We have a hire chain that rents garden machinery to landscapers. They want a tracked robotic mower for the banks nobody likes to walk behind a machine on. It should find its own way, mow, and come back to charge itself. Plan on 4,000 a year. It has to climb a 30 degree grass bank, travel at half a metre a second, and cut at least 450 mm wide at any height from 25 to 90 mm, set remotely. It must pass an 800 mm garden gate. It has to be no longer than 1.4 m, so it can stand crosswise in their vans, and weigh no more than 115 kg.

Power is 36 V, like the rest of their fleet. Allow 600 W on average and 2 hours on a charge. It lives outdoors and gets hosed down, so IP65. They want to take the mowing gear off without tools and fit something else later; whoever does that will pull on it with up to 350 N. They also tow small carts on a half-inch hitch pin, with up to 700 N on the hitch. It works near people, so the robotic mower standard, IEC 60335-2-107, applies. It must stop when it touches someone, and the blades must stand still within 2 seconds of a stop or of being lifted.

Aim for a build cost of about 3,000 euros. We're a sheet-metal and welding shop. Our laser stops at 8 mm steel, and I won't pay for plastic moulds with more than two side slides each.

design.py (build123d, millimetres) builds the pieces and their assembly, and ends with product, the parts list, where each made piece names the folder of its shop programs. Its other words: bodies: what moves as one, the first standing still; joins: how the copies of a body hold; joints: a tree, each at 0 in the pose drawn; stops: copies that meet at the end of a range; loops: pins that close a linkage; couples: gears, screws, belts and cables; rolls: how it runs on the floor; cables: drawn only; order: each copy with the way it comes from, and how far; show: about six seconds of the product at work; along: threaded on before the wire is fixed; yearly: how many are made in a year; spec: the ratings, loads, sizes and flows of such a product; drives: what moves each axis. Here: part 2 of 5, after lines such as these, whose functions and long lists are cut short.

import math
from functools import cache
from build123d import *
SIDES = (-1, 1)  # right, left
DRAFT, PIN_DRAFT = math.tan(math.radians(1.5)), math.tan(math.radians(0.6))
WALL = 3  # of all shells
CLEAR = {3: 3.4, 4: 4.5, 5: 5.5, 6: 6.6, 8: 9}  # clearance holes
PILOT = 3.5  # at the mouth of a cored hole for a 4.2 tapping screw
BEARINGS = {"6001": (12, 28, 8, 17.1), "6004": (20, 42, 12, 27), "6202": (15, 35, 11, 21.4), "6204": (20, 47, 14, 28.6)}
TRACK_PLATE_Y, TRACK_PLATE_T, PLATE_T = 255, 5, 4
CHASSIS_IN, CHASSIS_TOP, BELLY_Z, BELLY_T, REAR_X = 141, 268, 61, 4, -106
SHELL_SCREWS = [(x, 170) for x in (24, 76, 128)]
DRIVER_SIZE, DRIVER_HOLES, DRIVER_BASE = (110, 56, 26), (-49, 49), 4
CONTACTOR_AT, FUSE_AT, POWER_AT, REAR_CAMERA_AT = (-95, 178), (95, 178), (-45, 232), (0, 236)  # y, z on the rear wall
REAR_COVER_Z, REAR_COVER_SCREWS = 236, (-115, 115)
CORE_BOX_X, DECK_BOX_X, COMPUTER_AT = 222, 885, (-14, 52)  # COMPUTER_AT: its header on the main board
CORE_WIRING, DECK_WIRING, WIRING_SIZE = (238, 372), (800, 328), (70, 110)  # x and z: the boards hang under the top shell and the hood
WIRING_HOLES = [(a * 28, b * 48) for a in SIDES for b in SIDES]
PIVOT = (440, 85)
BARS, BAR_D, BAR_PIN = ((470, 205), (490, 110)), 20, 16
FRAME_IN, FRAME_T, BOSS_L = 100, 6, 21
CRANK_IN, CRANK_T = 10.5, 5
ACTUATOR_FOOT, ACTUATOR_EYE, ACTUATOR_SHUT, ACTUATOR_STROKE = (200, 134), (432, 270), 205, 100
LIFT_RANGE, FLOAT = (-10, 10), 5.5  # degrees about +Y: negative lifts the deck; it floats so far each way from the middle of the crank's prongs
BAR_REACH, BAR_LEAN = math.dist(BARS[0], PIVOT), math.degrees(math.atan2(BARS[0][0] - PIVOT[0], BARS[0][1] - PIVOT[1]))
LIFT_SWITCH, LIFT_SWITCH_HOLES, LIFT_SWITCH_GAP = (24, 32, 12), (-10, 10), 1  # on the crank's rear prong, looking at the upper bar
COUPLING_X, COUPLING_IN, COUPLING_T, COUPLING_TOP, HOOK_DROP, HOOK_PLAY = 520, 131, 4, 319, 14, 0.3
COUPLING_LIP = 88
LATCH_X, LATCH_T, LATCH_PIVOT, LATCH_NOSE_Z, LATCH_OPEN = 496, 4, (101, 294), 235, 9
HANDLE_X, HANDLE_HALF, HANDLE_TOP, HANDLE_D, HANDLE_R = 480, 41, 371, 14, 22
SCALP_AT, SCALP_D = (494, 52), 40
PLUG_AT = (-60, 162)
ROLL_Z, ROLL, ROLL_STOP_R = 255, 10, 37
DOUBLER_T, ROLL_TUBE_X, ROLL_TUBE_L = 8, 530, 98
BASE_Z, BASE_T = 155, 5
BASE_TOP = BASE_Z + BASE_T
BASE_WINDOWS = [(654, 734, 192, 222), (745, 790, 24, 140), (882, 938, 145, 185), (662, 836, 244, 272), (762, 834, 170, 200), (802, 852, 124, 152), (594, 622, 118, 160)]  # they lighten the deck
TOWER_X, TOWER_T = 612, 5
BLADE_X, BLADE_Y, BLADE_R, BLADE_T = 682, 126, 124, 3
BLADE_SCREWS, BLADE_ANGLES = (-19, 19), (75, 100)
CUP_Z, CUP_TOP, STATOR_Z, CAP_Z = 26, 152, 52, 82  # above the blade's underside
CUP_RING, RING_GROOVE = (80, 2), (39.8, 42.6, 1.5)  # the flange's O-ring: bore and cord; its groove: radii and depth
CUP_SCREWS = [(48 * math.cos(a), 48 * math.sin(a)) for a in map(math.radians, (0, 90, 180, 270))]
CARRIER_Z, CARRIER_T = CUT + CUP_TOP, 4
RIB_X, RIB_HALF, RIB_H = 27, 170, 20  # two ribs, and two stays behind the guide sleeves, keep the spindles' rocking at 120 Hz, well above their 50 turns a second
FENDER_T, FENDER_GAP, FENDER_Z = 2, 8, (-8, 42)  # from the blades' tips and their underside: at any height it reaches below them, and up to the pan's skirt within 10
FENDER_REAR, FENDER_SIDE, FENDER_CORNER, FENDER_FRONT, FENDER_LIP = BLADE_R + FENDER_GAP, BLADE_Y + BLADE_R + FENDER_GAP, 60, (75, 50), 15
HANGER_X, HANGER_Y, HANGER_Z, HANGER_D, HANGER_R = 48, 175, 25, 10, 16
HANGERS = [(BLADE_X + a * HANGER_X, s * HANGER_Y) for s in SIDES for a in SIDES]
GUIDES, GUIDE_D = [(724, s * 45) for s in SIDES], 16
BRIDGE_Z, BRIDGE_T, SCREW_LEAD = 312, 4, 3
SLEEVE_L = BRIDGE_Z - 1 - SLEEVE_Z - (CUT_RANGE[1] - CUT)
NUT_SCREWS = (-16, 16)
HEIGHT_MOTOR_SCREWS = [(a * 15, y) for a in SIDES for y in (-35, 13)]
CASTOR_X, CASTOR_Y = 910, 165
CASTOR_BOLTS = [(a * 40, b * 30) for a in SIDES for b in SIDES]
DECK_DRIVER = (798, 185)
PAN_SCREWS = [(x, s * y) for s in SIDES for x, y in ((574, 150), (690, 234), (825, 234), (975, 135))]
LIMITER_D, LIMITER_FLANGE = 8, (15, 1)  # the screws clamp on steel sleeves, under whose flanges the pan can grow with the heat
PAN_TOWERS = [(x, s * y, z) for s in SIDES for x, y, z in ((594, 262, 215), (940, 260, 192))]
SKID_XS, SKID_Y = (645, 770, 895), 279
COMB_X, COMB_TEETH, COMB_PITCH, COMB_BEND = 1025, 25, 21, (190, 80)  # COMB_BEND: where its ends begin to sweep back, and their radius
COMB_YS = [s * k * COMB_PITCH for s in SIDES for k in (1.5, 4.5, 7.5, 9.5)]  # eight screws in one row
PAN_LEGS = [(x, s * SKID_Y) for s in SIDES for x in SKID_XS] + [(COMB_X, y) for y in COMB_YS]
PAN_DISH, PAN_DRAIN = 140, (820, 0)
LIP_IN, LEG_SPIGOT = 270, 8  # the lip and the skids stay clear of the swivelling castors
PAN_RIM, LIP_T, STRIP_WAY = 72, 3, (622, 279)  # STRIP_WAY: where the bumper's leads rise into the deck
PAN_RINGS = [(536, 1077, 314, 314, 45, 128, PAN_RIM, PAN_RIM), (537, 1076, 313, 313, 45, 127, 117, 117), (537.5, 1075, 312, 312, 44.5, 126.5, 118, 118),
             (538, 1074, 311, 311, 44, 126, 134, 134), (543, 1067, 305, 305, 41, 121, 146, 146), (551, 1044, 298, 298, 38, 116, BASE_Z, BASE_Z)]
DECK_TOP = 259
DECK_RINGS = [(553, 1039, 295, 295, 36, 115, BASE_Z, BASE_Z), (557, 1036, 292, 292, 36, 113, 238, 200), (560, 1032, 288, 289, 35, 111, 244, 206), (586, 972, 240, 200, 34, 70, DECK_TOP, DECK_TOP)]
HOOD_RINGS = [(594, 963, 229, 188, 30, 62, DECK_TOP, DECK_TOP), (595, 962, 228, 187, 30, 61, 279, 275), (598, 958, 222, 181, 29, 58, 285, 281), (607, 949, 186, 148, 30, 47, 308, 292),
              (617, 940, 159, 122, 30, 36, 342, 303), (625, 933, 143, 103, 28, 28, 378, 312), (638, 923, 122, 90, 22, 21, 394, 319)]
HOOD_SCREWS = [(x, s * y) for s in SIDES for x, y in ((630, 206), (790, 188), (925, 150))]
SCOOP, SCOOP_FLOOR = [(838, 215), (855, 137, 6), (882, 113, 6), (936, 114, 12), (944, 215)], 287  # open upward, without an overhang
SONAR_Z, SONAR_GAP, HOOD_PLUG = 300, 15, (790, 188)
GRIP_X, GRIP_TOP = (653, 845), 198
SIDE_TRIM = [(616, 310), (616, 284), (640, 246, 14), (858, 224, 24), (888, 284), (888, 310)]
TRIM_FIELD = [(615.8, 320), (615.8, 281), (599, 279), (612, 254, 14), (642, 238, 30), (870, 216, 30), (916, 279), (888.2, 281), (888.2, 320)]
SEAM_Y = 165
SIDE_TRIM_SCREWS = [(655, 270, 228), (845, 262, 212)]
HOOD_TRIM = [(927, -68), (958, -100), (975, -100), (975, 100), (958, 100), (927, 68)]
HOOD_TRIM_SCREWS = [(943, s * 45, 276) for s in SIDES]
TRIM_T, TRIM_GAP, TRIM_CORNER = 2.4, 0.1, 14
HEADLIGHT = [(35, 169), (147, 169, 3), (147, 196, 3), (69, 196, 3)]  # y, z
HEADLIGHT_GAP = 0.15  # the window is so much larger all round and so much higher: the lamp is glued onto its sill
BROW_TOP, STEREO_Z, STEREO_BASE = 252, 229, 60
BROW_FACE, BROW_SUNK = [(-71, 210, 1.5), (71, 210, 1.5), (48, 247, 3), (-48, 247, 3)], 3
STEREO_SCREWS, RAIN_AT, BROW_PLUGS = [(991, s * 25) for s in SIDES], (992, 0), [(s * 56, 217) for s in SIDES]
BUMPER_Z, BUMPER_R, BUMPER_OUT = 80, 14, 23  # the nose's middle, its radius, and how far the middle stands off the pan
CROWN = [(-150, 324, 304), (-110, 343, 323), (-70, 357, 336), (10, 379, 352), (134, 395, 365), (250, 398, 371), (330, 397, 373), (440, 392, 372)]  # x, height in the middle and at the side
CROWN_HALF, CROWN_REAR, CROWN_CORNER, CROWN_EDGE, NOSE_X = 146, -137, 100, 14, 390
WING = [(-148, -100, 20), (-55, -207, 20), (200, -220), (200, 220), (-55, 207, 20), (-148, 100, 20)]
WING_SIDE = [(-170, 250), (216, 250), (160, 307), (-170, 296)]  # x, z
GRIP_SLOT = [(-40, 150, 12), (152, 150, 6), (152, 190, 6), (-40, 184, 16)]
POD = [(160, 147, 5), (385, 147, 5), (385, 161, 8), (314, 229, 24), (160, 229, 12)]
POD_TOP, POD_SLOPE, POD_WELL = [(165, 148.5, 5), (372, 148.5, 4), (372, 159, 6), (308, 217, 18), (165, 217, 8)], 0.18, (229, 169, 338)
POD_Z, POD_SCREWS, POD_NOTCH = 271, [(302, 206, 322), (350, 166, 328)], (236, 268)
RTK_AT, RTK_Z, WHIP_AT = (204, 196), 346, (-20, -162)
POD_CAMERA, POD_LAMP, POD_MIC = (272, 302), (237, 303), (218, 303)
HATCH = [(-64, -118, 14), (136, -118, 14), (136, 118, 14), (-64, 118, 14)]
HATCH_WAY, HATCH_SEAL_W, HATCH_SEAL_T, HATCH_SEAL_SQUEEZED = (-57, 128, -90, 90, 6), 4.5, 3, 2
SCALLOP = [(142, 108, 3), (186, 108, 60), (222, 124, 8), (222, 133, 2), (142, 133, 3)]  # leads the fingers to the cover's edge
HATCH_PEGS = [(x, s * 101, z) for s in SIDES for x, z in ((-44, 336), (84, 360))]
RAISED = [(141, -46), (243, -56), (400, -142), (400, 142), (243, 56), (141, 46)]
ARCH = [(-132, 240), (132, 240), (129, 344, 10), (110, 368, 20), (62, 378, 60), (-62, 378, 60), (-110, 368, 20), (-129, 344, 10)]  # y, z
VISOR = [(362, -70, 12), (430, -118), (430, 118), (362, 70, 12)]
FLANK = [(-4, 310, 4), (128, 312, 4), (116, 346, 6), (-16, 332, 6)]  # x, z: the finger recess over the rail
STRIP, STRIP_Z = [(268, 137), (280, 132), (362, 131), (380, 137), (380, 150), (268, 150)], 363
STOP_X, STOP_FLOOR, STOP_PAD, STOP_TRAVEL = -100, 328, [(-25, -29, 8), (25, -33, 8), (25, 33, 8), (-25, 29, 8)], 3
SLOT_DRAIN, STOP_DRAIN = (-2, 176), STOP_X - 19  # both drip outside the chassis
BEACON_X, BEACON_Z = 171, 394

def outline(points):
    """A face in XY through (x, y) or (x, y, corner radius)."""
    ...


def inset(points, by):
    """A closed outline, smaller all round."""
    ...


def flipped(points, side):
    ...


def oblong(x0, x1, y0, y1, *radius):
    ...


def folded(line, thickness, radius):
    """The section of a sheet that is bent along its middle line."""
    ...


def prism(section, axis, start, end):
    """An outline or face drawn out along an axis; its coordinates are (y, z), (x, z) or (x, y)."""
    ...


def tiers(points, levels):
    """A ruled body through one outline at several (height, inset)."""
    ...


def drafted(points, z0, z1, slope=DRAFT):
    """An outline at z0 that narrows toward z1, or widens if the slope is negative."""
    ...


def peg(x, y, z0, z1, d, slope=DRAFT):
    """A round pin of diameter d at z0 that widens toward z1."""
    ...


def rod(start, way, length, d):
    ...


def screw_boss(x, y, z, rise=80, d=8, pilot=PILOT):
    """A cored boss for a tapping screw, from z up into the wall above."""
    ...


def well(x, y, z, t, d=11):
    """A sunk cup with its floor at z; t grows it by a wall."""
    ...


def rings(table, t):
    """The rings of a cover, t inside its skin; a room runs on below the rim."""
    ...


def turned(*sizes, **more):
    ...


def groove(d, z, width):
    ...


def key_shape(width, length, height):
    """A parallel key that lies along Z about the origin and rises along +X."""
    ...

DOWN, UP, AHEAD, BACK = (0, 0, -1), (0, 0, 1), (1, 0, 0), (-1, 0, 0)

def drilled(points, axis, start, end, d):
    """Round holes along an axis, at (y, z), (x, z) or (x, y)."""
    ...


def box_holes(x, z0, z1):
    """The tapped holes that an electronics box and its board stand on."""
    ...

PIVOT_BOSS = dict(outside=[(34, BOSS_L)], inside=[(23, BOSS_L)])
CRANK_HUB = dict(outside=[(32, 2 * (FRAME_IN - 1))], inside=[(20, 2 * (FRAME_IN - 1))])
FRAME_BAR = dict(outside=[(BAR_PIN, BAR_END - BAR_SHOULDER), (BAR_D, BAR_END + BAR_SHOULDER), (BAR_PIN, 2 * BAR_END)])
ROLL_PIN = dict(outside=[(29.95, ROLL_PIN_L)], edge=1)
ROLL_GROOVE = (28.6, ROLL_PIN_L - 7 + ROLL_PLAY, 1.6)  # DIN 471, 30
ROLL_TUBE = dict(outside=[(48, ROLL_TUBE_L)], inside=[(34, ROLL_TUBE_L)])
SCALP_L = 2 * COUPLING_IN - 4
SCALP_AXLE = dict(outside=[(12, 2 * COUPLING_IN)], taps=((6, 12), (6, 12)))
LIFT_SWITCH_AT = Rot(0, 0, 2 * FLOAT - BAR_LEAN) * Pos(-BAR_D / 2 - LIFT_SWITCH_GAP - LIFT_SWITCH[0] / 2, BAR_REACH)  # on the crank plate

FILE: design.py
@cache
def make_crank_plate():
    """The actuator pulls its eye; the lift frame's upper bar floats between the two prongs, and is drawn lying on the front one."""
    lean, free = math.radians(BAR_LEAN - FLOAT), math.radians(FLOAT)
    eye = (ACTUATOR_EYE[0] - PIVOT[0], ACTUATOR_EYE[1] - PIVOT[1])

    def at(out, ahead, *radius):
        return (out * math.sin(lean) + ahead * math.cos(lean), out * math.cos(lean) - ahead * math.sin(lean), *radius)

    def jaw(out):
        return BAR_D / 2 / math.cos(free) + out * math.tan(free)

    low, high = BAR_REACH - 14, BAR_REACH + 10
    with BuildPart() as plate:
        with BuildSketch():
            add(outline([at(-24, -24, 20), at(-24, 24, 20), at(55, 20, 60), at(low - 10, 38, 20), at(high, 31, 3), at(high, jaw(high), 3), at(low, jaw(low), 3), at(low, -jaw(low), 3),
                         at(high + 12, -jaw(high + 12), 10), (eye[0] + 12, eye[1] + 13, 10), (eye[0] - 14, eye[1] + 13, 10), at(BAR_REACH, -50, 60)]))
            Circle(CRANK_HUB["outside"][0][0] / 2 + 0.1, mode=Mode.SUBTRACT)
            with Locations(eye):
                Circle(3.15, mode=Mode.SUBTRACT)
            with Locations(*(LIFT_SWITCH_AT * Pos(0, y) for y in LIFT_SWITCH_HOLES)):
                Circle(2, mode=Mode.SUBTRACT)
        extrude(amount=CRANK_T)
    return plate.part


@cache
def make_frame_cheek():
    with BuildPart() as cheek:
        with BuildSketch():
            add(outline([(PIVOT[0] - 26, PIVOT[1] + 14, 20), (PIVOT[0] - 26, PIVOT[1] - 26, 24), (PIVOT[0] + 24, PIVOT[1] - 26, 16), (472, 93, 8), (508, 93, 12), (508, 252, 6), (470, 252, 14), (448, 215, 20)]))
            with Locations(PIVOT):
                Circle(PIVOT_BOSS["outside"][0][0] / 2 + 0.1, mode=Mode.SUBTRACT)
            with Locations(*BARS):
                Circle(BAR_D / 2 + 0.1, mode=Mode.SUBTRACT)
            with Locations((LATCH_X - LATCH_T / 2, LATCH_NOSE_Z - 6)):  # the latch's window, 1 clear above its nose
                RectangleRounded(12, 14, 2, mode=Mode.SUBTRACT)
        extrude(amount=FRAME_T)
    return cheek.part


@cache
def make_frame_bar():
    with BuildPart() as bar:
        add(turned(**FRAME_BAR))
    return bar.part


ROLL_STOP = (0, ROLL_Z - ROLL_STOP_R)


@cache
def make_coupling():
    """A steel channel that hangs on the lift frame's two bars by J slots."""
    x, y, r = COUPLING_X - COUPLING_T / 2, COUPLING_IN + COUPLING_T / 2, BAR_PIN / 2
    bend_x = COUPLING_X - 2 * COUPLING_T
    with BuildPart() as coupling:
        add(prism(folded([(440, -y), (x, -y), (x, y), (440, y)], COUPLING_T, COUPLING_T), "z", 20, COUPLING_TOP))
        add(prism([(452, 330), (452, 190, 4), (468, 150, 20), (468, 34, 14), (bend_x - 2, 34, 10), (bend_x - 2, COUPLING_LIP), (530, COUPLING_LIP), (530, 330)], "y", -150, 150), mode=Mode.INTERSECT)
        add(prism(folded([(x, COUPLING_LIP + 1), (x, COUPLING_LIP - 7), (490, COUPLING_LIP - 7)], COUPLING_T, COUPLING_T), "y", 6 - FRAME_IN, FRAME_IN - 6))  # stiffens the lower edge
        for (bx, bz), spare in zip(BARS, (0, 0.5)):  # the weight hangs on the upper bar alone
            low, half, top = bz - HOOK_DROP, r + HOOK_PLAY, bz + r + spare
            slot = [(440, low - r - 1), (bx + half, low - r - 1, r), (bx + half, top, r), (bx - half, top, r), (bx - half, low + r + 1, 2), (440, low + r + 1)]
            add(prism(slot, "y", -150, 150), mode=Mode.SUBTRACT)
        add(drilled([SCALP_AT], "y", -150, 150, CLEAR[6]), mode=Mode.SUBTRACT)
        front = (COUPLING_X - COUPLING_T, COUPLING_X)
        add(drilled([(0, ROLL_Z)], "x", *front, 30.2) + drilled([ROLL_STOP], "x", *front, 11), mode=Mode.SUBTRACT)
        add(drilled([(s * LATCH_PIVOT[0], LATCH_PIVOT[1]) for s in SIDES], "x", *front, 6.2), mode=Mode.SUBTRACT)
        add(drilled([(PLUG_AT[0] + s * 22, PLUG_AT[1]) for s in SIDES], "x", *front, 4) + drilled([PLUG_AT], "x", *front, 24), mode=Mode.SUBTRACT)
    return coupling.part


@cache
def make_coupling_top():
    with BuildPart() as top:
        with BuildSketch():
            add(outline([(455, -COUPLING_IN), (COUPLING_X - COUPLING_T, -COUPLING_IN, 5), (COUPLING_X - COUPLING_T, COUPLING_IN, 5), (455, COUPLING_IN)]))
            with Locations(*((HANDLE_X, s * HANDLE_HALF) for s in SIDES)):
                Circle(CLEAR[6] / 2, mode=Mode.SUBTRACT)
            with Locations(*((LATCH_X - LATCH_T / 2, s * COUPLING_IN) for s in SIDES)):
                RectangleRounded(7, 90, 2, mode=Mode.SUBTRACT)
        extrude(amount=COUPLING_T)
    return top.part


@cache
def make_doubler():
    """Carries the roll pin's moment across to the coupling's cheeks."""
    half = [(30, 48, 20), (70, 22, 30), (120, 22, 8), (120, -48, 8)]
    with BuildPart() as plate:
        with BuildSketch():
            add(outline(half + [(-y, *rest) for y, *rest in half[::-1]]))
            Circle(15.1, mode=Mode.SUBTRACT)
            with Locations(*((s * 84, -13) for s in SIDES)):
                Circle(18, mode=Mode.SUBTRACT)
            with Locations((0, -ROLL_STOP_R)):
                Circle(4, mode=Mode.SUBTRACT)
        extrude(amount=DOUBLER_T)
    return plate.part


@cache
def make_roll_pin():
    with BuildPart() as pin:
        add(turned(**ROLL_PIN))
        add(groove(*ROLL_GROOVE), mode=Mode.SUBTRACT)
    return pin.part


@cache
def make_roll_tube():
    with BuildPart() as tube:
        add(turned(**ROLL_TUBE))
    return tube.part


@cache
def make_roll_stop():
    """Its notch lets the stop screw's head swing through the deck's roll."""
    free = math.radians(ROLL)
    flank = lambda out: 6.5 / math.cos(free) + out * math.tan(free)
    with BuildPart() as disc:
        with BuildSketch():
            Circle(48)
            Circle(ROLL_TUBE["outside"][0][0] / 2 + 0.1, mode=Mode.SUBTRACT)
            add(outline([(-flank(60), -60), (flank(60), -60), (flank(29.5), -29.5, 2), (-flank(29.5), -29.5, 2)]), mode=Mode.SUBTRACT)
        extrude(amount=CRANK_T)
    return disc.part


@cache
def make_latch():
    """Drawn for the left side, about its pivot: the nose hooks into the lift frame, plumb under the pivot so that no load opens it; the tab is lifted to free it."""
    inner, nose = FRAME_IN + FRAME_T - LATCH_PIVOT[0], LATCH_NOSE_Z - LATCH_PIVOT[1]
    outer = (COUPLING_IN - LATCH_PIVOT[0] + (nose - 10) * math.sin(math.radians(LATCH_OPEN))) / math.cos(math.radians(LATCH_OPEN))
    with BuildPart() as latch:
        with BuildSketch():
            add(outline([(inner - 6, nose, 1), (inner - 6, nose - 4, 1), (inner, nose - 10), (outer, nose - 10), (outer, 35, 3), (45, 38, 2), (45, 44, 2), (inner, 44, 8),
                         (inner, 17, 4), (-11, 10, 8), (-11, -10, 8), (inner, -20, 4), (inner, nose)]))
            Circle(5.1, mode=Mode.SUBTRACT)
        extrude(amount=LATCH_T)
    return latch.part


LATCH_GAP, LATCH_BUSH_L = 0.8, 7.8  # the screw clamps the bush; a wave spring of 0.2 sheet presses in the gap with 30 N
LATCH_BUSH = dict(outside=[(9.9, LATCH_T + LATCH_GAP), (20, LATCH_BUSH_L)], inside=[(6.5, LATCH_BUSH_L)], edge=0.3)


@cache
def make_latch_bush():
    with BuildPart() as bush:
        add(turned(**LATCH_BUSH))
    return bush.part


HANDLE_RISE = HANDLE_TOP - COUPLING_TOP - WALL


@cache
def make_handle():
    with BuildPart() as handle:
        with BuildLine(Plane.YZ):
            FilletPolyline((-HANDLE_HALF, 0), (-HANDLE_HALF, HANDLE_RISE), (HANDLE_HALF, HANDLE_RISE), (HANDLE_HALF, 0), radius=HANDLE_R)
        with BuildSketch():
            with Locations((0, -HANDLE_HALF)):
                Circle(HANDLE_D / 2)
        sweep()
        add(drilled([(0, s * HANDLE_HALF) for s in SIDES], "z", 0, 12, 6), mode=Mode.SUBTRACT)
    return handle.part


@cache
def make_scalp_roller():
    with BuildPart() as tube:
        Cylinder(SCALP_D / 2, SCALP_L - 4)
        Hole(SCALP_D / 2 - 2)
    return tube.part


@cache
def make_scalp_plug():
    """The roller's end plug and plain bearing."""
    bore = SCALP_D / 2 - 2 + 0.03
    with BuildPart() as plug:
        with BuildSketch(Plane.XZ):
            Polygon((6.1, 3.5), (10, 3.5), (10.5, 2), (SCALP_D / 2, 2), (SCALP_D / 2, 0), (bore, 0), (bore, -2.5), (bore - 0.2, -12), (bore - 2.5, -12), (bore - 2.8, -1), (9, -1), (8.7, -12), (6.25, -12), (6.1, -2), align=None)
        revolve(axis=Axis.Z)
    return plug.part


@cache
def make_scalp_axle():
    with BuildPart() as axle:
        add(turned(**SCALP_AXLE))
    return axle.part


# Deck frame and cutters

@cache
def make_base_plate():
    with BuildPart() as plate:
        with BuildSketch():
            half = [(985, 145, 10), (962, 210, 12), (GRIP_X[1] + 16, 210, 8), (GRIP_X[1] + 8, 286, 6), (GRIP_X[0] - 8, 286, 6), (GRIP_X[0] - 16, 205, 15), (562, 165, 10), (562, 135, 10), (600, 100, 20)]
            add(outline(half + flipped(half, -1)[::-1]))
            add([outline(flipped(oblong(*window, 10), s)) for s in SIDES for window in BASE_WINDOWS], mode=Mode.SUBTRACT)
            with Locations(*((BLADE_X, s * BLADE_Y) for s in SIDES)):
                Circle(45, mode=Mode.SUBTRACT)
            with Locations(*HANGERS):
                Circle(HANGER_D / 2 + 2, mode=Mode.SUBTRACT)
            with Locations(*((CASTOR_X + a, s * CASTOR_Y + b) for s in SIDES for a, b in CASTOR_BOLTS), *GUIDES):
                Circle(CLEAR[8] / 2, mode=Mode.SUBTRACT)
            with Locations((BLADE_X, 0)):  # the lead screw's foot bush
                Circle(5, mode=Mode.SUBTRACT)
            with Locations(*PAN_SCREWS):
                Circle(2.5, mode=Mode.SUBTRACT)
            with Locations(*((DECK_DRIVER[0] + x, s * DECK_DRIVER[1]) for s in SIDES for x in DRIVER_HOLES)):
                Circle(2, mode=Mode.SUBTRACT)
        extrude(amount=BASE_T)
        add(box_holes(DECK_BOX_X, 0, BASE_T), mode=Mode.SUBTRACT)
    return plate.part


@cache
def make_tower():
    x = TOWER_X + TOWER_T / 2
    with BuildPart() as tower:
        add(prism(folded([(660, -62), (x, -62), (x, 62), (660, 62)], TOWER_T, TOWER_T), "z", BASE_TOP, 294))
        add(prism([(600, BASE_TOP), (648, BASE_TOP), (648, 270), (640, 294), (600, 294)], "y", -80, 80), mode=Mode.INTERSECT)
        add(drilled([(0, ROLL_Z)], "x", 600, 620, ROLL_TUBE["outside"][0][0] + 0.2), mode=Mode.SUBTRACT)
        add(prism(oblong(-32, 32, BASE_TOP + 16, ROLL_Z - 42, 10), "x", 600, 620), mode=Mode.SUBTRACT)
    return tower.part


GUIDE_ROD = dict(outside=[(GUIDE_D - 0.05, BRIDGE_Z - BASE_TOP)], taps=((8, 14), (8, 14)))
GUIDE_SLEEVE = dict(outside=[(26, SLEEVE_L)], inside=[(18, SLEEVE_L)])


@cache
def make_guide_rod():
    with BuildPart() as guide:
        add(turned(**GUIDE_ROD))
    return guide.part


@cache
def make_guide_sleeve():
    with BuildPart() as sleeve:
        add(turned(**GUIDE_SLEEVE))
    return sleeve.part


@cache
def make_carrier():
    half = [(-31, 72, 6), (-57, 72, 8), (-57, 184, 9), (57, 184, 9), (64, 60, 20)]
    with BuildPart() as carrier:
        with BuildSketch():
            add(outline(half + flipped(half, -1)[::-1]))
            Circle(8, mode=Mode.SUBTRACT)
            with Locations(*((0, y) for y in NUT_SCREWS)):
                Circle(2, mode=Mode.SUBTRACT)
            with Locations(*((x - BLADE_X, y) for x, y in GUIDES)):
                Circle(GUIDE_SLEEVE["outside"][0][0] / 2 + 0.1, mode=Mode.SUBTRACT)
            with Locations(*((0, s * BLADE_Y) for s in SIDES)):
                Circle(8.1, mode=Mode.SUBTRACT)  # cable gland
                with Locations(*CUP_SCREWS):
                    Circle(CLEAR[5] / 2, mode=Mode.SUBTRACT)
            with Locations(*((x - BLADE_X, y) for x, y in HANGERS)):
                Circle(CLEAR[6] / 2, mode=Mode.SUBTRACT)
        extrude(amount=CARRIER_T)
    return carrier.part


@cache
def make_carrier_rib():
    half = [(RIB_HALF, 0), (RIB_HALF, 8, 4), (70, RIB_H, 60)]
    with BuildPart() as rib:
        with BuildSketch():
            add(outline(half + [(-y, *rest) for y, *rest in half[::-1]]))
        extrude(amount=CARRIER_T)
    return rib.part


@cache
def make_carrier_stay():
    with BuildPart() as stay:
        with BuildSketch():
            Rectangle(2 * RIB_X - CARRIER_T, RIB_H, align=(Align.CENTER, Align.MIN))
        extrude(amount=CARRIER_T)
    return stay.part


@cache
def make_blade_fender():
    """Rides with the blades round their sides and rear; a lip stiffens the rear wall. The origin lies between the blades, in their underside."""
    x, y, (low, top), (front, turn) = -FENDER_REAR - FENDER_T / 2, FENDER_SIDE + FENDER_T / 2, FENDER_Z, FENDER_FRONT
    half = [(front + turn, y - turn), (front, y), (x + FENDER_CORNER, y), (x, y - FENDER_CORNER)]
    lip, root = y - FENDER_CORNER - 16, top - 3 * FENDER_T
    with BuildPart() as fender:
        add(prism(folded(half + flipped(half, -1)[::-1], FENDER_T, FENDER_T), "z", low, top))
        add(prism(oblong(-lip - 3, lip + 3, root, top), "x", x - FENDER_T, x + FENDER_T), mode=Mode.SUBTRACT)
        add(prism(folded([(x, root), (x, top - FENDER_T / 2), (x + FENDER_LIP, top - FENDER_T / 2)], FENDER_T, FENDER_T), "y", -lip, lip))
        add(drilled([(a * HANGER_X, HANGER_Z) for a in SIDES], "y", -y - FENDER_T, y + FENDER_T, CLEAR[6]), mode=Mode.SUBTRACT)
    return fender.part


HANGER_DROP, HANGER_REACH, HANGER_TAP = CUP_TOP - HANGER_Z, FENDER_SIDE - HANGER_Y, 14


@cache
def make_fender_hanger():
    """Down from the carrier through the pan, then out over the blade to the fender."""
    with BuildPart() as hanger:
        with BuildLine(Plane.YZ):
            FilletPolyline((0, 0), (0, -HANGER_DROP), (HANGER_REACH, -HANGER_DROP), radius=HANGER_R)
        with BuildSketch():
            Circle(HANGER_D / 2)
        sweep()
        add(drilled([(0, 0)], "z", -HANGER_TAP, 0, 6) + drilled([(0, -HANGER_DROP)], "y", HANGER_REACH - HANGER_TAP, HANGER_REACH, 6), mode=Mode.SUBTRACT)
    return hanger.part


@cache
def make_bridge():
    with BuildPart() as bridge:
        with BuildSketch():
            add(outline([(-25, -46, 8), (30, -60, 14), (57, -60, 12), (57, 60, 12), (30, 60, 14), (-25, 24, 8)]))
            Circle(11.5, mode=Mode.SUBTRACT)
            with Locations(*((x - BLADE_X, y) for x, y in GUIDES)):
                Circle(CLEAR[8] / 2, mode=Mode.SUBTRACT)
            with Locations(*HEIGHT_MOTOR_SCREWS):
                Circle(CLEAR[4] / 2, mode=Mode.SUBTRACT)
        extrude(amount=BRIDGE_T)
    return bridge.part


CUP_BORE = [(30, CUP_Z + 8), (42.02, CUP_Z + 20), (68, STATOR_Z), (70.05, CAP_Z), (72, CAP_Z + 17)]  # seal, bearing, windings, stator, cap: diameter and top


def cup_section(stock):
    """The half section of the motor cup; stock is left on the faces that are turned."""
    seal, seat, room, stator, cap = [(d / 2 - stock, z) for d, z in CUP_BORE]
    lean, (inner, outer, deep) = 0.2 * bool(stock), RING_GROOVE
    channel = [(outer, CUP_TOP + stock), (outer, CUP_TOP - deep), (inner, CUP_TOP - deep), (inner, CUP_TOP + stock)]
    return outline([(seal[0] - lean, CUP_Z), (39, CUP_Z, 2), (40.6, CUP_TOP - 6, 1.5), (55 + stock - lean, CUP_TOP - 6), (55 + stock, CUP_TOP + stock), *channel, (37.4, CUP_TOP + stock), (36.6, cap[1] + 2), (cap[0] + lean, cap[1] - 2 * stock), (cap[0], CAP_Z + stock),
                    (stator[0] + lean + 0.2 * lean, CAP_Z + stock), (stator[0] - lean, STATOR_Z + stock), (34, STATOR_Z + stock), (33.6, CUP_Z + 5, 1.5), (25.4, CUP_Z + 5, 1.5), (25, seat[1]), (seat[0] + lean, seat[1]), (seat[0], seal[1] + stock), (seal[0], seal[1] + stock)])


def cup_blank(stock):
    return Solid.revolve(Plane.XZ * cup_section(stock), 360, Axis.Z)


@cache
def make_motor_cup():
    with BuildPart() as cup:
        add(cup_blank(0))
        add(drilled(CUP_SCREWS, "z", CUP_TOP - 7, CUP_TOP, 5), mode=Mode.SUBTRACT)
    return cup.part


# The spindle's bearings are pressed on by their inner rings and slide into cup and cap; a wave spring in the cap loads both with 60 N.
SPRING_GAP, CAP_H = 1.7, 16
MOTOR_CAP = dict(outside=[(72.09, CAP_H)], inside=[(35.02, BEARINGS["6202"][2] + SPRING_GAP), (27, CAP_H)])
CAP_LEAD, CAP_PULLERS = (-28, 0), [(0, s * 27) for s in SIDES]  # two M5 threads take a puller
SPINDLE_Z, BLADE_HUB_TOP = BLADE_T + 1, 22
SPINDLE = dict(outside=[(d, z - SPINDLE_Z) for d, z in ((14.98, BLADE_HUB_TOP), (20.01, CUP_BORE[1][1]), (25, STATOR_Z - 4), (44, STATOR_Z - 2), (39.97, STATOR_Z + 20), (20, CAP_Z), (15.01, CAP_Z + 11))], taps=((6, 14), None))
SPINDLE_KEY, SPINDLE_KEY_Z, BLADE_KEYWAY = (5, 14, 3, 1.9), 13, 8.7  # DIN 6885-3: width, length, height, depth
BLADE_HUB = dict(outside=[(60, 13), (86, 29)], inside=[(15, BLADE_HUB_TOP - BLADE_T), (81, 29)])  # its rim keeps grass off the seal


@cache
def make_motor_cap():
    with BuildPart() as cap:
        add(turned(**MOTOR_CAP))
        with Locations(CAP_LEAD):
            Hole(4.5)
        with Locations(*CAP_PULLERS):
            Hole(2.5)
    return cap.part


@cache
def make_spindle():
    with BuildPart() as spindle:
        add(turned(**SPINDLE))
        add(Pos(7.5 - SPINDLE_KEY[3], 0, SPINDLE_KEY_Z - SPINDLE_Z) * key_shape(*SPINDLE_KEY[:3]), mode=Mode.SUBTRACT)
    return spindle.part


@cache
def make_blade_hub():
    with BuildPart() as hub:
        add(turned(**BLADE_HUB))
        add(prism(oblong(0, BLADE_KEYWAY, -2.5, 2.5), "z", -1, 30), mode=Mode.SUBTRACT)
        with Locations(*((0, y) for y in BLADE_SCREWS)):
            Hole(3)
    return hub.part


BLADE_HALF, BLADE_TIP, BLADE_EDGE, BLADE_BEVEL = 22, 122, 58, 25  # half width, tip, where the edge begins, its angle


def blade_holes():
    with Locations(*((0, y) for y in (0, *BLADE_SCREWS))):
        Circle(CLEAR[6] / 2, mode=Mode.SUBTRACT)


def blade_blank():
    """The blade before its edges are ground: it lies along Y and turns clockwise from above, with a lifting wing behind each edge."""
    root, rise = BLADE_HALF - 8, math.radians(30)
    half = [(BLADE_HALF, -60), (root - 2, -60, 1.5), (root - 2, -64, 1.5), (root, -64), (root, -116), (root - 2, -116), (root - 2, -BLADE_TIP, 2), (-BLADE_HALF, -BLADE_TIP)]
    wing = prism(folded([(root - 1, BLADE_T / 2), (root + 4, BLADE_T / 2), (root + 4 + 18 * math.cos(rise), BLADE_T / 2 + 18 * math.sin(rise))], BLADE_T, 6), "y", -116, -64)
    with BuildPart() as blade:
        with BuildSketch():
            add(outline(half + [(-p[0], -p[1], *p[2:]) for p in half]))
            blade_holes()
        extrude(amount=BLADE_T)
        add([wing, Rot(0, 0, 180) * wing])
    return blade.part


@cache
def make_blade():
    run = BLADE_T / math.tan(math.radians(BLADE_BEVEL))
    bevel = prism([(-BLADE_HALF, 0.2), (-BLADE_HALF + run, BLADE_T + 0.2), (-BLADE_HALF, BLADE_T + 0.2)], "y", -BLADE_TIP, -BLADE_EDGE)
    with BuildPart() as blade:
        add(blade_blank())
        add([bevel, Rot(0, 0, 180) * bevel], mode=Mode.SUBTRACT)
    return blade.part


@cache
def make_blade_clamp():
    with BuildPart() as clamp:
        with BuildSketch():
            Circle(30)
            blade_holes()
        extrude(amount=PLATE_T)
    return clamp.part


@cache
def make_skid():
    """The same on both sides: Y points outward."""
    xs = [x - SKID_XS[1] for x in SKID_XS]
    with BuildPart() as skid:
        add(prism(folded([(LIP_IN - SKID_Y, -1.5), (22, -1.5), (22, -27)], 3, 3), "x", -190, 190))
        add(prism([(-190, 1), (-190, -14), (-160, -27, 30), (160, -27, 30), (190, -14), (190, 1)], "y", -30, 30), mode=Mode.INTERSECT)
        add(drilled([(x, 0) for x in xs], "z", -4, 1, 5), mode=Mode.SUBTRACT)
    return skid.part


# Deck shells. A skin function gives the outer body at t = 0 and the room inside at t = WALL.

CASTOR_WINDOWS = [oblong(CASTOR_X - 52, CASTOR_X + 52, s * CASTOR_Y - 45, s * CASTOR_Y + 45, 8) for s in SIDES]


@cache
def pan_skin(t):
    """The skirt and the roof of the blade chamber, with collars for the motor cups and hollow legs for the skids and the comb."""
    dish = drafted(inset(oblong(598, 800, -210, 210, 40), -t), PAN_DISH - t, 160, -0.3) + drafted(inset(oblong(740, 975, -72, 72, 20), -t), PAN_DISH - t, 160, -0.3)
    dish -= [peg(BLADE_X, s * BLADE_Y, 120, 165, 116 - 2 * t, -0.2) for s in SIDES]
    legs = [peg(x, y, PAN_RIM + 13 - t, 160, 8 + 2 * t, 0.02) for x, y in PAN_LEGS]
    towers = [peg(x, y, z - t, BASE_Z - 6, 17 - 2 * t) for x, y, z in PAN_TOWERS]
    return (Solid.make_loft(rings(PAN_RINGS, t), ruled=True) - dish - legs) + towers


def strip_notches():
    """The contact strips' leads pass from the bumper's nose under the pan's rim."""
    x, w = STRIP_WAY[0], PAN_RINGS[0][2]
    return [prism([(x - 6.3, 60), (x + 6.3, 60), (x + 6, 82, 3), (x - 6, 82, 3)], "y", *sorted((s * (w - 14), s * (w + 5)))) for s in SIDES]


def leg_ribs():
    """They tie each leg to the skirt, and the legs of the comb and of each skid to each other; the comb's reach down to its screws."""
    half = 1.5
    gussets = [drafted(oblong(COMB_X, 1090, y - half, y + half), BASE_Z, PAN_RIM + 0.5, PIN_DRAFT) for y in COMB_YS]
    plans = [oblong(COMB_X - half, COMB_X + half, min(COMB_YS), max(COMB_YS))]
    for s in SIDES:
        plans += [flipped(oblong(x - half, x + half, SKID_Y, 330), s) for x in SKID_XS] + [flipped(oblong(SKID_XS[0], SKID_XS[-1], SKID_Y - half, SKID_Y + half), s)]
    return gussets + [drafted(plan, BASE_Z, PAN_RIM + 18, PIN_DRAFT) for plan in plans]


@cache
def make_pan():
    foot = PAN_RIM - LIP_T
    with BuildPart() as pan:
        add(pan_skin(0))
        add(pan_skin(WALL) - leg_ribs(), mode=Mode.SUBTRACT)
        add([peg(x, y, PAN_RIM - 0.5, PAN_RIM + 11, 11) for x, y in PAN_LEGS])  # the shoulder squeezes the bumper's lip
        add([peg(x, y, foot, PAN_RIM, LEG_SPIGOT, 0) for x, y in PAN_LEGS])  # the screw clamps on the spigot
        add([peg(x, y, foot, PAN_RIM + 14, PILOT, -PIN_DRAFT) for x, y in PAN_LEGS], mode=Mode.SUBTRACT)
        add([peg(*at, PAN_DISH - WALL - 1, PAN_DISH + 1, d, 0) for at, d in ((PAN_DRAIN, 8), *((at, HANGER_D + 7) for at in HANGERS))], mode=Mode.SUBTRACT)
        add([peg(x, y, z - WALL - 1, z + 1, CLEAR[4], 0) for x, y, z in PAN_TOWERS], mode=Mode.SUBTRACT)
        top = (BASE_Z - WALL - 0.5, BASE_Z + 1)
        add(drilled(PAN_SCREWS, "z", *top, LIMITER_D + 1.5) + drilled([(BLADE_X, s * BLADE_Y) for s in SIDES], "z", *top, 85), mode=Mode.SUBTRACT)
        add([prism(w, "z", *top) for w in CASTOR_WINDOWS] + drilled([(STRIP_WAY[0], s * STRIP_WAY[1]) for s in SIDES], "z", *top, 10) + strip_notches(), mode=Mode.SUBTRACT)
    return pan.part


@cache
def deck_loft(t):
    return Solid.make_loft(rings(DECK_RINGS, t), ruled=True)


def behind_brow(t):
    return prism(inset([(940, 180), (1036, 180), (1030, BROW_TOP + 5), (940, BROW_TOP + 5)], t), "y", -100, 100)


def brow_recess(t):
    return prism(inset(BROW_FACE, -t), "x", 1000, 1200) - behind_brow(BROW_SUNK + t)


def brow(t):
    """The raised housing of the stereo camera, with its sunk face."""
    section = inset([(-86, 195), (86, 195), (51, BROW_TOP, 5), (-51, BROW_TOP, 5)], t)
    return (prism(section, "x", 960, 1040) & behind_brow(t)) - brow_recess(t)


@cache
def deck_skin(t):
    wells = [well(x, s * y, z, t) for s in SIDES for x, y, z in SIDE_TRIM_SCREWS]
    fields = [prism(inset(flipped(TRIM_FIELD, s), -t), "z", 140, 280) - deck_loft(TRIM_T + TRIM_GAP + t) for s in SIDES]
    return (deck_loft(t) + brow(t)) - fields - wells


def grip_notches():
    return [prism([(GRIP_X[0] - 2, 140), (GRIP_X[1] + 2, 140), (GRIP_X[1], GRIP_TOP, 3), (GRIP_X[0], GRIP_TOP, 3)], "y", *sorted((s * 284, s * 400))) for s in SIDES]


def roll_notch():
    """Where the roll tube passes the rear walls."""
    return prism([(-30, ROLL_Z - 27), (30, ROLL_Z - 27), (28, ROLL_Z + 28, 26), (-28, ROLL_Z + 28, 26)], "x", 500, 612)


def deck_windows():
    """What a slide forms in the deck shell's face."""
    dimples = [pin - behind_brow(BROW_SUNK + 0.6) for pin in drilled(BROW_PLUGS, "x", 1021, 1200, 6)]
    return [prism(inset([(s * y, z + HEADLIGHT_GAP, *r) for y, z, *r in HEADLIGHT], -HEADLIGHT_GAP), "x", 1028, 1200) for s in SIDES] + drilled([(s * STEREO_BASE / 2, STEREO_Z) for s in SIDES], "x", 1021, 1200, 14) + dimples


def deck_rear_notch():
    return prism([(PLUG_AT[0] - 28, 140), (31, 140), (29, 270), (-29, 270), (-30, 200, 4), (PLUG_AT[0] - 27, 200, 4)], "x", 500, 620)


@cache
def make_deck_shell():
    opening = [(952, 95, 20), (905, 160, 20), (778, 172, 20), (745, 190, 20), (608, 194, 20)]
    with BuildPart() as shell:
        add(deck_skin(0))
        add(deck_skin(WALL) - [screw_boss(*p) for p in (*PAN_TOWERS, *((x, y, STEREO_Z) for x, y in STEREO_SCREWS))], mode=Mode.SUBTRACT)
        add(prism(opening + flipped(opening, -1)[::-1], "z", DECK_TOP - 5, DECK_TOP + 1), mode=Mode.SUBTRACT)
        add(drilled(HOOD_SCREWS, "z", DECK_TOP - 5, DECK_TOP + 1, CLEAR[4]), mode=Mode.SUBTRACT)
        add([peg(x, s * y, z - 5, z + 1, CLEAR[4], 0) for s in SIDES for x, y, z in SIDE_TRIM_SCREWS], mode=Mode.SUBTRACT)
        add(drilled([RAIN_AT], "z", BROW_TOP - 5, BROW_TOP + 1, 8), mode=Mode.SUBTRACT)
        add([prism(oblong(985, 1050, s * SEAM_Y - 0.6, s * SEAM_Y + 0.6), "z", BASE_Z - 1, 280) - deck_loft(0.6) for s in SIDES], mode=Mode.SUBTRACT)
        add(grip_notches() + deck_windows() + [deck_rear_notch()], mode=Mode.SUBTRACT)
    return shell.part


def trim_notches():
    """The grip, and the trim's two lower corners."""
    c, z = TRIM_CORNER, BASE_Z + 2
    return [grip_notches()[1], *(prism([(x + way * 2 * c, z - c), (x - way * c, z + 2 * c), (x - way * c, z - c)], "y", 284, 400) for x, way in ((SIDE_TRIM[0][0], 1), (SIDE_TRIM[-1][0], -1)))]

@cache
def make_left_trim():
    with BuildPart() as trim:
        add(deck_loft(0))
        add(deck_loft(TRIM_T) - [screw_boss(*p) for p in SIDE_TRIM_SCREWS], mode=Mode.SUBTRACT)
        add([peg(*p, 280, 13, 0) - deck_loft(0.6) for p in SIDE_TRIM_SCREWS], mode=Mode.SUBTRACT)  # dimples
        add(drafted(SIDE_TRIM, BASE_Z + 2, 280, PIN_DRAFT), mode=Mode.INTERSECT)
        add(trim_notches(), mode=Mode.SUBTRACT)
    return trim.part


@cache
def make_right_trim():
    with BuildPart() as trim:
        add(make_left_trim())
        mirror(about=Plane.XZ, mode=Mode.REPLACE)
    return trim.part


@cache
def hood_loft(t):
    loops = rings(HOOD_RINGS, t)
    return Solid.make_loft(loops[:3], ruled=True).fuse(Solid.make_loft(loops[2:6]), Solid.make_loft(loops[5:], ruled=True))


@cache
def hood_skin(t):
    scoops = [drafted(inset(flipped(SCOOP, s), -t), SCOOP_FLOOR - t, 345, -2 * DRAFT) for s in SIDES]
    return hood_loft(t) - scoops - [well(*p, t) for p in HOOD_TRIM_SCREWS]


def sonar_place(side):
    """On the inside of a scoop's back wall, looking out."""
    (x0, y0, _), (x1, y1, _) = inset(SCOOP, -WALL - 2 * DRAFT * (SONAR_Z - SCOOP_FLOOR + WALL))[1:3]
    way = Vector(y0 - y1, side * (x1 - x0), 0).normalized() + Vector(0, 0, 2 * DRAFT)
    return Plane(((x0 + x1) / 2, side * (y0 + y1) / 2, SONAR_Z), (x1 - x0, side * (y1 - y0), 0), way).location


def wiring_bosses(x, z):
    return [screw_boss(x + a, b, z, d=6, pilot=2.45) for a, b in WIRING_HOLES]


def hood_blank():
    with BuildPart() as hood:
        add(hood_skin(0))
        add(hood_skin(WALL) - [screw_boss(x, y, DECK_TOP) for x, y in HOOD_SCREWS] - wiring_bosses(*DECK_WIRING), mode=Mode.SUBTRACT)
        add([peg(HOOD_PLUG[0], s * HOOD_PLUG[1], 270, 330, 12, 0) - hood_loft(0.6) for s in SIDES], mode=Mode.SUBTRACT)  # dimples
        add([peg(x, y, z - 5, z + 1, CLEAR[4], 0) for x, y, z in HOOD_TRIM_SCREWS], mode=Mode.SUBTRACT)
        add(roll_notch(), mode=Mode.SUBTRACT)
    return hood.part


@cache
def make_hood():
    with BuildPart() as hood:
        add(hood_blank())
        add([sonar_place(s) * peg(a * SONAR_GAP / 2, 0, -1, WALL + 1, 11, 0) for s in SIDES for a in SIDES], mode=Mode.SUBTRACT)
    return hood.part


@cache
def make_hood_trim():
    with BuildPart() as trim:
        add(hood_loft(-TRIM_T - TRIM_GAP))
        add(hood_loft(-TRIM_GAP) - [screw_boss(*p) for p in HOOD_TRIM_SCREWS], mode=Mode.SUBTRACT)
        add(drafted(HOOD_TRIM, DECK_TOP + 2, 340, PIN_DRAFT), mode=Mode.INTERSECT)
    return trim.part


def round_bumper(section, tail_angle):
    """A section (outward from the pan's rim, z) carried round the deck's sides and front."""
    x0, x1, w, _, r0, r1 = PAN_RINGS[0][:6]
    face = outline(section)
    at = lambda x, y, out: Plane((x, y, 0), out, Vector(out).cross(Vector(UP))) * face
    side, front = at(x0 + r0, w, (0, 1, 0)), at(x1, w - r1, AHEAD)
    half = [Solid.extrude(side, (x1 - r1 - x0 - r0, 0, 0)), Solid.revolve(front, 90, Axis((x1 - r1, w - r1, 0), UP))]
    tail = Solid.revolve(side, tail_angle, Axis((x0 + r0, w - r0, 0), UP))
    return Solid.extrude(front, (0, 2 * (r1 - w), 0)).fuse(*half, tail, *(s.mirror(Plane.XZ) for s in (*half, tail)))


def bumper_nose(t):
    out, top = BUMPER_OUT + BUMPER_R - t, BUMPER_Z + BUMPER_R - t
    return round_bumper([(t + 0.2, PAN_RIM - LIP_T - t / 3), (out, PAN_RIM - LIP_T - t / 3), (out - 0.3, top, BUMPER_R - t), (t + 0.5, top, 5 - t)], 8 if t else 60)


@cache
def make_bumper():
    """A rubber nose that the contact strips fill, with a lip that is screwed up under the pan."""
    x0, x1, w, _, r0, r1 = PAN_RINGS[0][:6]
    with BuildPart() as bumper:
        add(bumper_nose(0))
        add(prism([(x0 + r0, -w - 1), (x1 + 1, -w - 1, r1 + 1), (x1 + 1, w + 1, r1 + 1), (x0 + r0, w + 1), (x0 + r0, LIP_IN), (1015, LIP_IN, 80), (1015, -LIP_IN, 80), (x0 + r0, -LIP_IN)], "z", PAN_RIM - LIP_T, PAN_RIM))
        add(prism([(524, -288), (550, -353, 45), (1120, -353), (1120, 353), (550, 353, 45), (524, 288)], "z", 60, 100), mode=Mode.INTERSECT)  # the tails run out
        add([bumper_nose(WALL), *strip_notches()], mode=Mode.SUBTRACT)
        add(drilled(PAN_LEGS, "z", PAN_RIM - LIP_T, PAN_RIM, LEG_SPIGOT + 0.2), mode=Mode.SUBTRACT)
    return bumper.part


@cache
def make_comb():
    """Its top lies at z = 0, with the screws on x = 0."""
    tooth = Solid.make_loft([Pos(0, 0, z) * outline(oblong(x0, x1, -w, w)).outer_wire() for z, x0, x1, w in ((-2, -9, 42, 1.8), (-18, -8.6, 36, 1.5), (-36, -8.2, 2, 1.1))], ruled=True)
    span = (COMB_TEETH - 1) * COMB_PITCH / 2
    half, (straight, r) = [(44, 218, 50), (12, span + 8, 4), (-51, span + 8, 2), (-10, 208, 60)], COMB_BEND
    with BuildPart() as comb:
        with BuildSketch():
            add(outline(half + flipped(half, -1)[::-1]))
            with Locations(*((0, y) for y in COMB_YS)):
                Circle(2.5, mode=Mode.SUBTRACT)
        extrude(amount=-WALL)
        add([Pos(math.sqrt(r ** 2 - max(abs(y) - straight, 0) ** 2) - r, y, 0) * tooth for y in (k * COMB_PITCH - span for k in range(COMB_TEETH))])
    return comb.part


# Core shells

@cache
def crown(t):
    """The core's domed top with its rounded shoulders, running on past the nose."""
    def section(x, middle, side):
        y, low = CROWN_HALF + 14, CHASSIS_TOP - 30
        edge = side - t - 0.2 * (middle - side)
        return Wire([Edge.make_three_point_arc((x, -y, edge), (x, 0, middle - t), (x, y, edge)), *Wire.make_polygon([(x, y, edge), (x, y, low), (x, -y, low), (x, -y, edge)], close=False).edges()])

    plan = [(CROWN_REAR, -CROWN_HALF, CROWN_CORNER), (430, -CROWN_HALF), (430, CROWN_HALF), (CROWN_REAR, CROWN_HALF, CROWN_CORNER)]
    body = (Solid.make_loft([section(*row) for row in CROWN]) & drafted(inset(plan, t), CHASSIS_TOP - max(t, 0) / 3, 420)).solid()
    roof = max(body.faces(), key=lambda f: f.center().Z)
    return body.fillet(CROWN_EDGE - t, [e for e in roof.edges() if e.center().X < 400])


def nose(t):
    """All that lies behind the core's front face."""
    return prism([(-300, 200), (NOSE_X - t + 2, 200), (NOSE_X - t - 4, 430), (-300, 430)], "y", -300, 300)


@cache
def wing(t):
    """The rail round the core's rear and sides."""
    return tiers(WING, [(CHASSIS_TOP - max(t, 0) / 3, t), (290 - t / 4, t + 0.6), (320, t * 1.2 + 18)]) & prism(inset(WING_SIDE, t), "y", -250, 250)


@cache
def top_skin(t):
    raised = crown(t - 3) & drafted(inset(RAISED, t), 350, 410, 2 * DRAFT)
    ledges = [drafted(inset(flipped([(150, 130), *POD[1:2], *POD[2:4], (150, POD[4][1])], s), t), CHASSIS_TOP - t / 3, POD_Z - t) for s in SIDES]
    towers = [peg(x, s * y, z - t, POD_Z - WALL - 0.5 * t, 17 - 2 * t) for s in SIDES for x, y, z in POD_SCREWS]
    towers += [peg(POD_WELL[0], s * POD_WELL[1], POD_WELL[2] - WALL - 4 * t, POD_Z - WALL - 0.5 * t, 10 - 1.5 * t) for s in SIDES]
    body = ((crown(t) + raised) & nose(t)) + wing(t) + ledges + towers
    hatch = drafted(inset(HATCH, -t), 320, 420, -DRAFT / 3) - crown(WALL + HATCH_SEAL_SQUEEZED + t)
    visor = tiers(inset(VISOR, -t / 2), [(364 - t, 0), (406 - t, -28)])
    slots = [drafted(inset(flipped(GRIP_SLOT, s), -t), CHASSIS_TOP + WALL - t, 330, -DRAFT) for s in SIDES]
    stop = Pos(STOP_X, 0, 0) * drafted(inset(STOP_PAD, -1 - t), STOP_FLOOR - t, 380, -DRAFT)
    return body - hatch - visor - slots - stop - [well(*p, t) for p in HATCH_PEGS] - peg(BEACON_X, 0, BEACON_Z - t, 410, 49 + 2 * t)


def top_notches():
    """The arch in the nose, and the cables' ways into the pods."""
    return [prism(ARCH, "x", 345, 500)] + [drafted(oblong(*POD_NOTCH, s * 136, s * 166, 4), 250, 296) for s in SIDES]


def flank_recess(side):
    wall = [(side * (CROWN_HALF - 1.2), CHASSIS_TOP), (side * (CROWN_HALF - 1.2 - 100 * DRAFT), CHASSIS_TOP + 100), (side * 400, CHASSIS_TOP + 100), (side * 400, CHASSIS_TOP)]
    return prism(FLANK, "y", -400, 400) & prism(wall, "x", -100, 200)


def strip_window(side, gap=0):
    return drafted(inset(flipped(STRIP, side), gap), STRIP_Z + gap, 400, -DRAFT / 3)


@cache
def make_top_shell():
    with BuildPart() as shell:
        add(top_skin(0))
        add(top_skin(WALL) - wiring_bosses(*CORE_WIRING), mode=Mode.SUBTRACT)
        add(prism(oblong(*HATCH_WAY), "z", 325, 410), mode=Mode.SUBTRACT)  # the battery lifts out here
        add([drafted(flipped(SCALLOP, s), 360, 400, -DRAFT) - crown(0.8) for s in SIDES], mode=Mode.SUBTRACT)
        add(top_notches() + [cut(s) for s in SIDES for cut in (strip_window, flank_recess)], mode=Mode.SUBTRACT)
        low = (CHASSIS_TOP - 1, POD_Z + 1)
        add(drilled([(x, s * y) for s in SIDES for x, y in SHELL_SCREWS], "z", *low, 5), mode=Mode.SUBTRACT)
        add(drilled([(SLOT_DRAIN[0], s * SLOT_DRAIN[1]) for s in SIDES], "z", *low, 5) + drilled([(STOP_DRAIN, 0)], "z", STOP_FLOOR - 5, STOP_FLOOR + 1, 4), mode=Mode.SUBTRACT)
        add([peg(x, s * y, z - WALL - 1, z + 1, CLEAR[4], 0) for s in SIDES for x, y, z in POD_SCREWS], mode=Mode.SUBTRACT)
        add([peg(POD_WELL[0], s * POD_WELL[1], POD_WELL[2] - 16, POD_WELL[2], PILOT - 0.25, PIN_DRAFT) for s in SIDES], mode=Mode.SUBTRACT)
        add(drilled([WHIP_AT], "z", *low, 12.2) + drilled([(STOP_X, 0)], "z", STOP_FLOOR - 5, STOP_FLOOR + 1, 16.2) + drilled([(BEACON_X, 0)], "z", BEACON_Z - 5, BEACON_Z + 1, 16.5), mode=Mode.SUBTRACT)
    return shell.part


MAGNET = (8, 3)


def hatch_plan():
    return prism(inset(HATCH, 0.2), "z", 320, 420)


@cache
def make_battery_cover():
    pegs = [peg(x, y, z + MAGNET[1], z + 60, 10.4, 0.01) - peg(x, y, z, z + 2 * MAGNET[1], MAGNET[0] + 0.1, 0) - peg(x, y, z, z + 61, 6, -PIN_DRAFT) for x, y, z in HATCH_PEGS]
    with BuildPart() as cover:
        add(crown(0))
        add(crown(WALL) - pegs, mode=Mode.SUBTRACT)
        add(hatch_plan(), mode=Mode.INTERSECT)
        add([prism(flipped([(98, 125), (104, 106, 5), (122, 106, 5), (126, 125)], s), "z", 320, 420) for s in SIDES], mode=Mode.SUBTRACT)  # finger notches
    return cover.part


@cache
def make_hatch_seal():
    """Soft foam tape on the ledge round the battery's way; the cover's magnets squeeze it by a third, with 17 N."""
    way = oblong(*HATCH_WAY)
    with BuildPart() as seal:
        add(crown(WALL + HATCH_SEAL_SQUEEZED - HATCH_SEAL_T))
        add(crown(WALL + HATCH_SEAL_SQUEEZED), mode=Mode.SUBTRACT)
        add(prism(inset(way, -0.5 - HATCH_SEAL_W), "z", 320, 420) - prism(inset(way, -0.5), "z", 320, 420), mode=Mode.INTERSECT)
    return seal.part


@cache
def make_left_light_strip():
    with BuildPart() as strip:
        add(crown(-0.3))
        add(crown(2.5), mode=Mode.SUBTRACT)
        add(strip_window(1, 0.1), mode=Mode.INTERSECT)
    return strip.part


@cache
def make_right_light_strip():
    with BuildPart() as strip:
        add(make_left_light_strip())
        mirror(about=Plane.XZ, mode=Mode.REPLACE)
    return strip.part


@cache
def make_rear_trim():
    with BuildPart() as trim:
        add(tiers(WING, [(CHASSIS_TOP, -TRIM_T), (290, 0.6 - TRIM_T)]))
        add(tiers(WING, [(CHASSIS_TOP, -TRIM_GAP), (290, 0.6 - TRIM_GAP)]), mode=Mode.SUBTRACT)
        add(prism(oblong(-200, -48, -250, 250), "z", 250, 300), mode=Mode.INTERSECT)
    return trim.part


REAR_COVER_DEEP, BUTTON_HOLE = 30, (POWER_AT[0], REAR_COVER_Z - POWER_AT[1])


def rear_cover_skin(t):
    """Z points to the rear, from the chassis wall."""
    body = tiers(oblong(-140, 140, -28, 28, 10), [(-t / 3, t), (REAR_COVER_DEEP - 8 - t / 2, t + 0.6), (REAR_COVER_DEEP - t, 8 + t / 2)])
    return body - [well(y, 0, WALL, t) for y in REAR_COVER_SCREWS]


@cache
def make_rear_cover():
    """Guards the rear camera and the power button."""
    with BuildPart() as cover:
        add(rear_cover_skin(0))
        add(rear_cover_skin(WALL), mode=Mode.SUBTRACT)
        add(drilled([(y, 0) for y in REAR_COVER_SCREWS], "z", -1, WALL + 1, CLEAR[4]) + drilled([(0, 0)], "z", 10, 40, 22) + drilled([BUTTON_HOLE], "z", 10, 40, 20), mode=Mode.SUBTRACT)
    return cover.part


@cache
def pod_skin(t):
    def loop(points, by, z, slope, inner=0):
        """An outline on a plane that rises inward from the height z at the pod's outer wall."""
        stretch = math.hypot(1, slope)
        plane = Plane((0, POD[3][1], z), AHEAD, (0, slope, 1))
        return plane * outline([(x, (max(y, inner) - POD[3][1]) * stretch, r) for x, y, r in inset(points, by)]).outer_wire()

    body = Solid.make_loft([loop(POD, t, POD_Z - t / 3, 0), loop(POD, t + 1.3, 321 - t / 3, POD_SLOPE), loop(POD_TOP, t / 3, 335 - t, POD_SLOPE, POD[0][1] + t + 1.7)], ruled=True)
    tail = prism(inset([(150, 240), (400, 240), (400, 370), (220, 370), (150, 306)], t), "y", 100, 260)
    brows = [rod((x, 190, z), (0, 1, 0), 60, d - 2 * t) & drafted(inset(POD, t + 1.6), z, 360) for (x, z), d in ((POD_CAMERA, 58), (POD_LAMP, 44))]
    return (body & tail) + brows + peg(*RTK_AT, RTK_Z - t, 318, 47 - 2 * t) - peg(*RTK_AT, RTK_Z - t, 370, 47 + 2 * t) - well(*POD_WELL, t)


def pod_notches():
    return [prism(inset(WING_SIDE, -0.3), "y", 100, 300), prism([(POD_NOTCH[0] - 1, 260), (POD_NOTCH[1] + 1, 260), (POD_NOTCH[1], 296, 4), (POD_NOTCH[0], 296, 4)], "y", 100, 155)]


def pod_windows():
    return [rod((x, 220, z), (0, 1, 0), 90, d) for (x, z), d in ((POD_CAMERA, 24), (POD_LAMP, 12), (POD_MIC, 4))]


@cache
def make_left_pod():
    with BuildPart() as pod:
        add(pod_skin(0))
        add(pod_skin(WALL) - [screw_boss(*p) for p in POD_SCREWS], mode=Mode.SUBTRACT)
        add(pod_notches() + pod_windows() + drilled([RTK_AT], "z", RTK_Z - 5, RTK_Z + 1, 12.2), mode=Mode.SUBTRACT)
        add(peg(*POD_WELL[:2], POD_WELL[2] - WALL - 1, POD_WELL[2] + 1, CLEAR[4], 0), mode=Mode.SUBTRACT)
    return pod.part


@cache
def make_right_pod():
    with BuildPart() as pod:
        add(make_left_pod())
        mirror(about=Plane.XZ, mode=Mode.REPLACE)
    return pod.part


STOP_PAD_Z = STOP_FLOOR + STOP_TRAVEL + 1


def stop_pad_skin(t):
    body = (drafted(inset(STOP_PAD, t), -t / 3, 50) & prism([(-40, -5), (40, -5), (40, 40 - t), (-40, 15 - t)], "y", -50, 50)).solid()
    return body.fillet(3.5 - t, max(body.faces(), key=lambda f: f.center().Z).edges())


@cache
def make_stop_pad():
    with BuildPart() as pad:
        add(stop_pad_skin(0))
        add(stop_pad_skin(2.5) - (peg(0, 0, 8, 50, 13, PIN_DRAFT) - peg(0, 0, 8, 14, 9.2, -PIN_DRAFT) - peg(0, 0, 8, 51, 7.5, -DRAFT)), mode=Mode.SUBTRACT)
    return pad.part
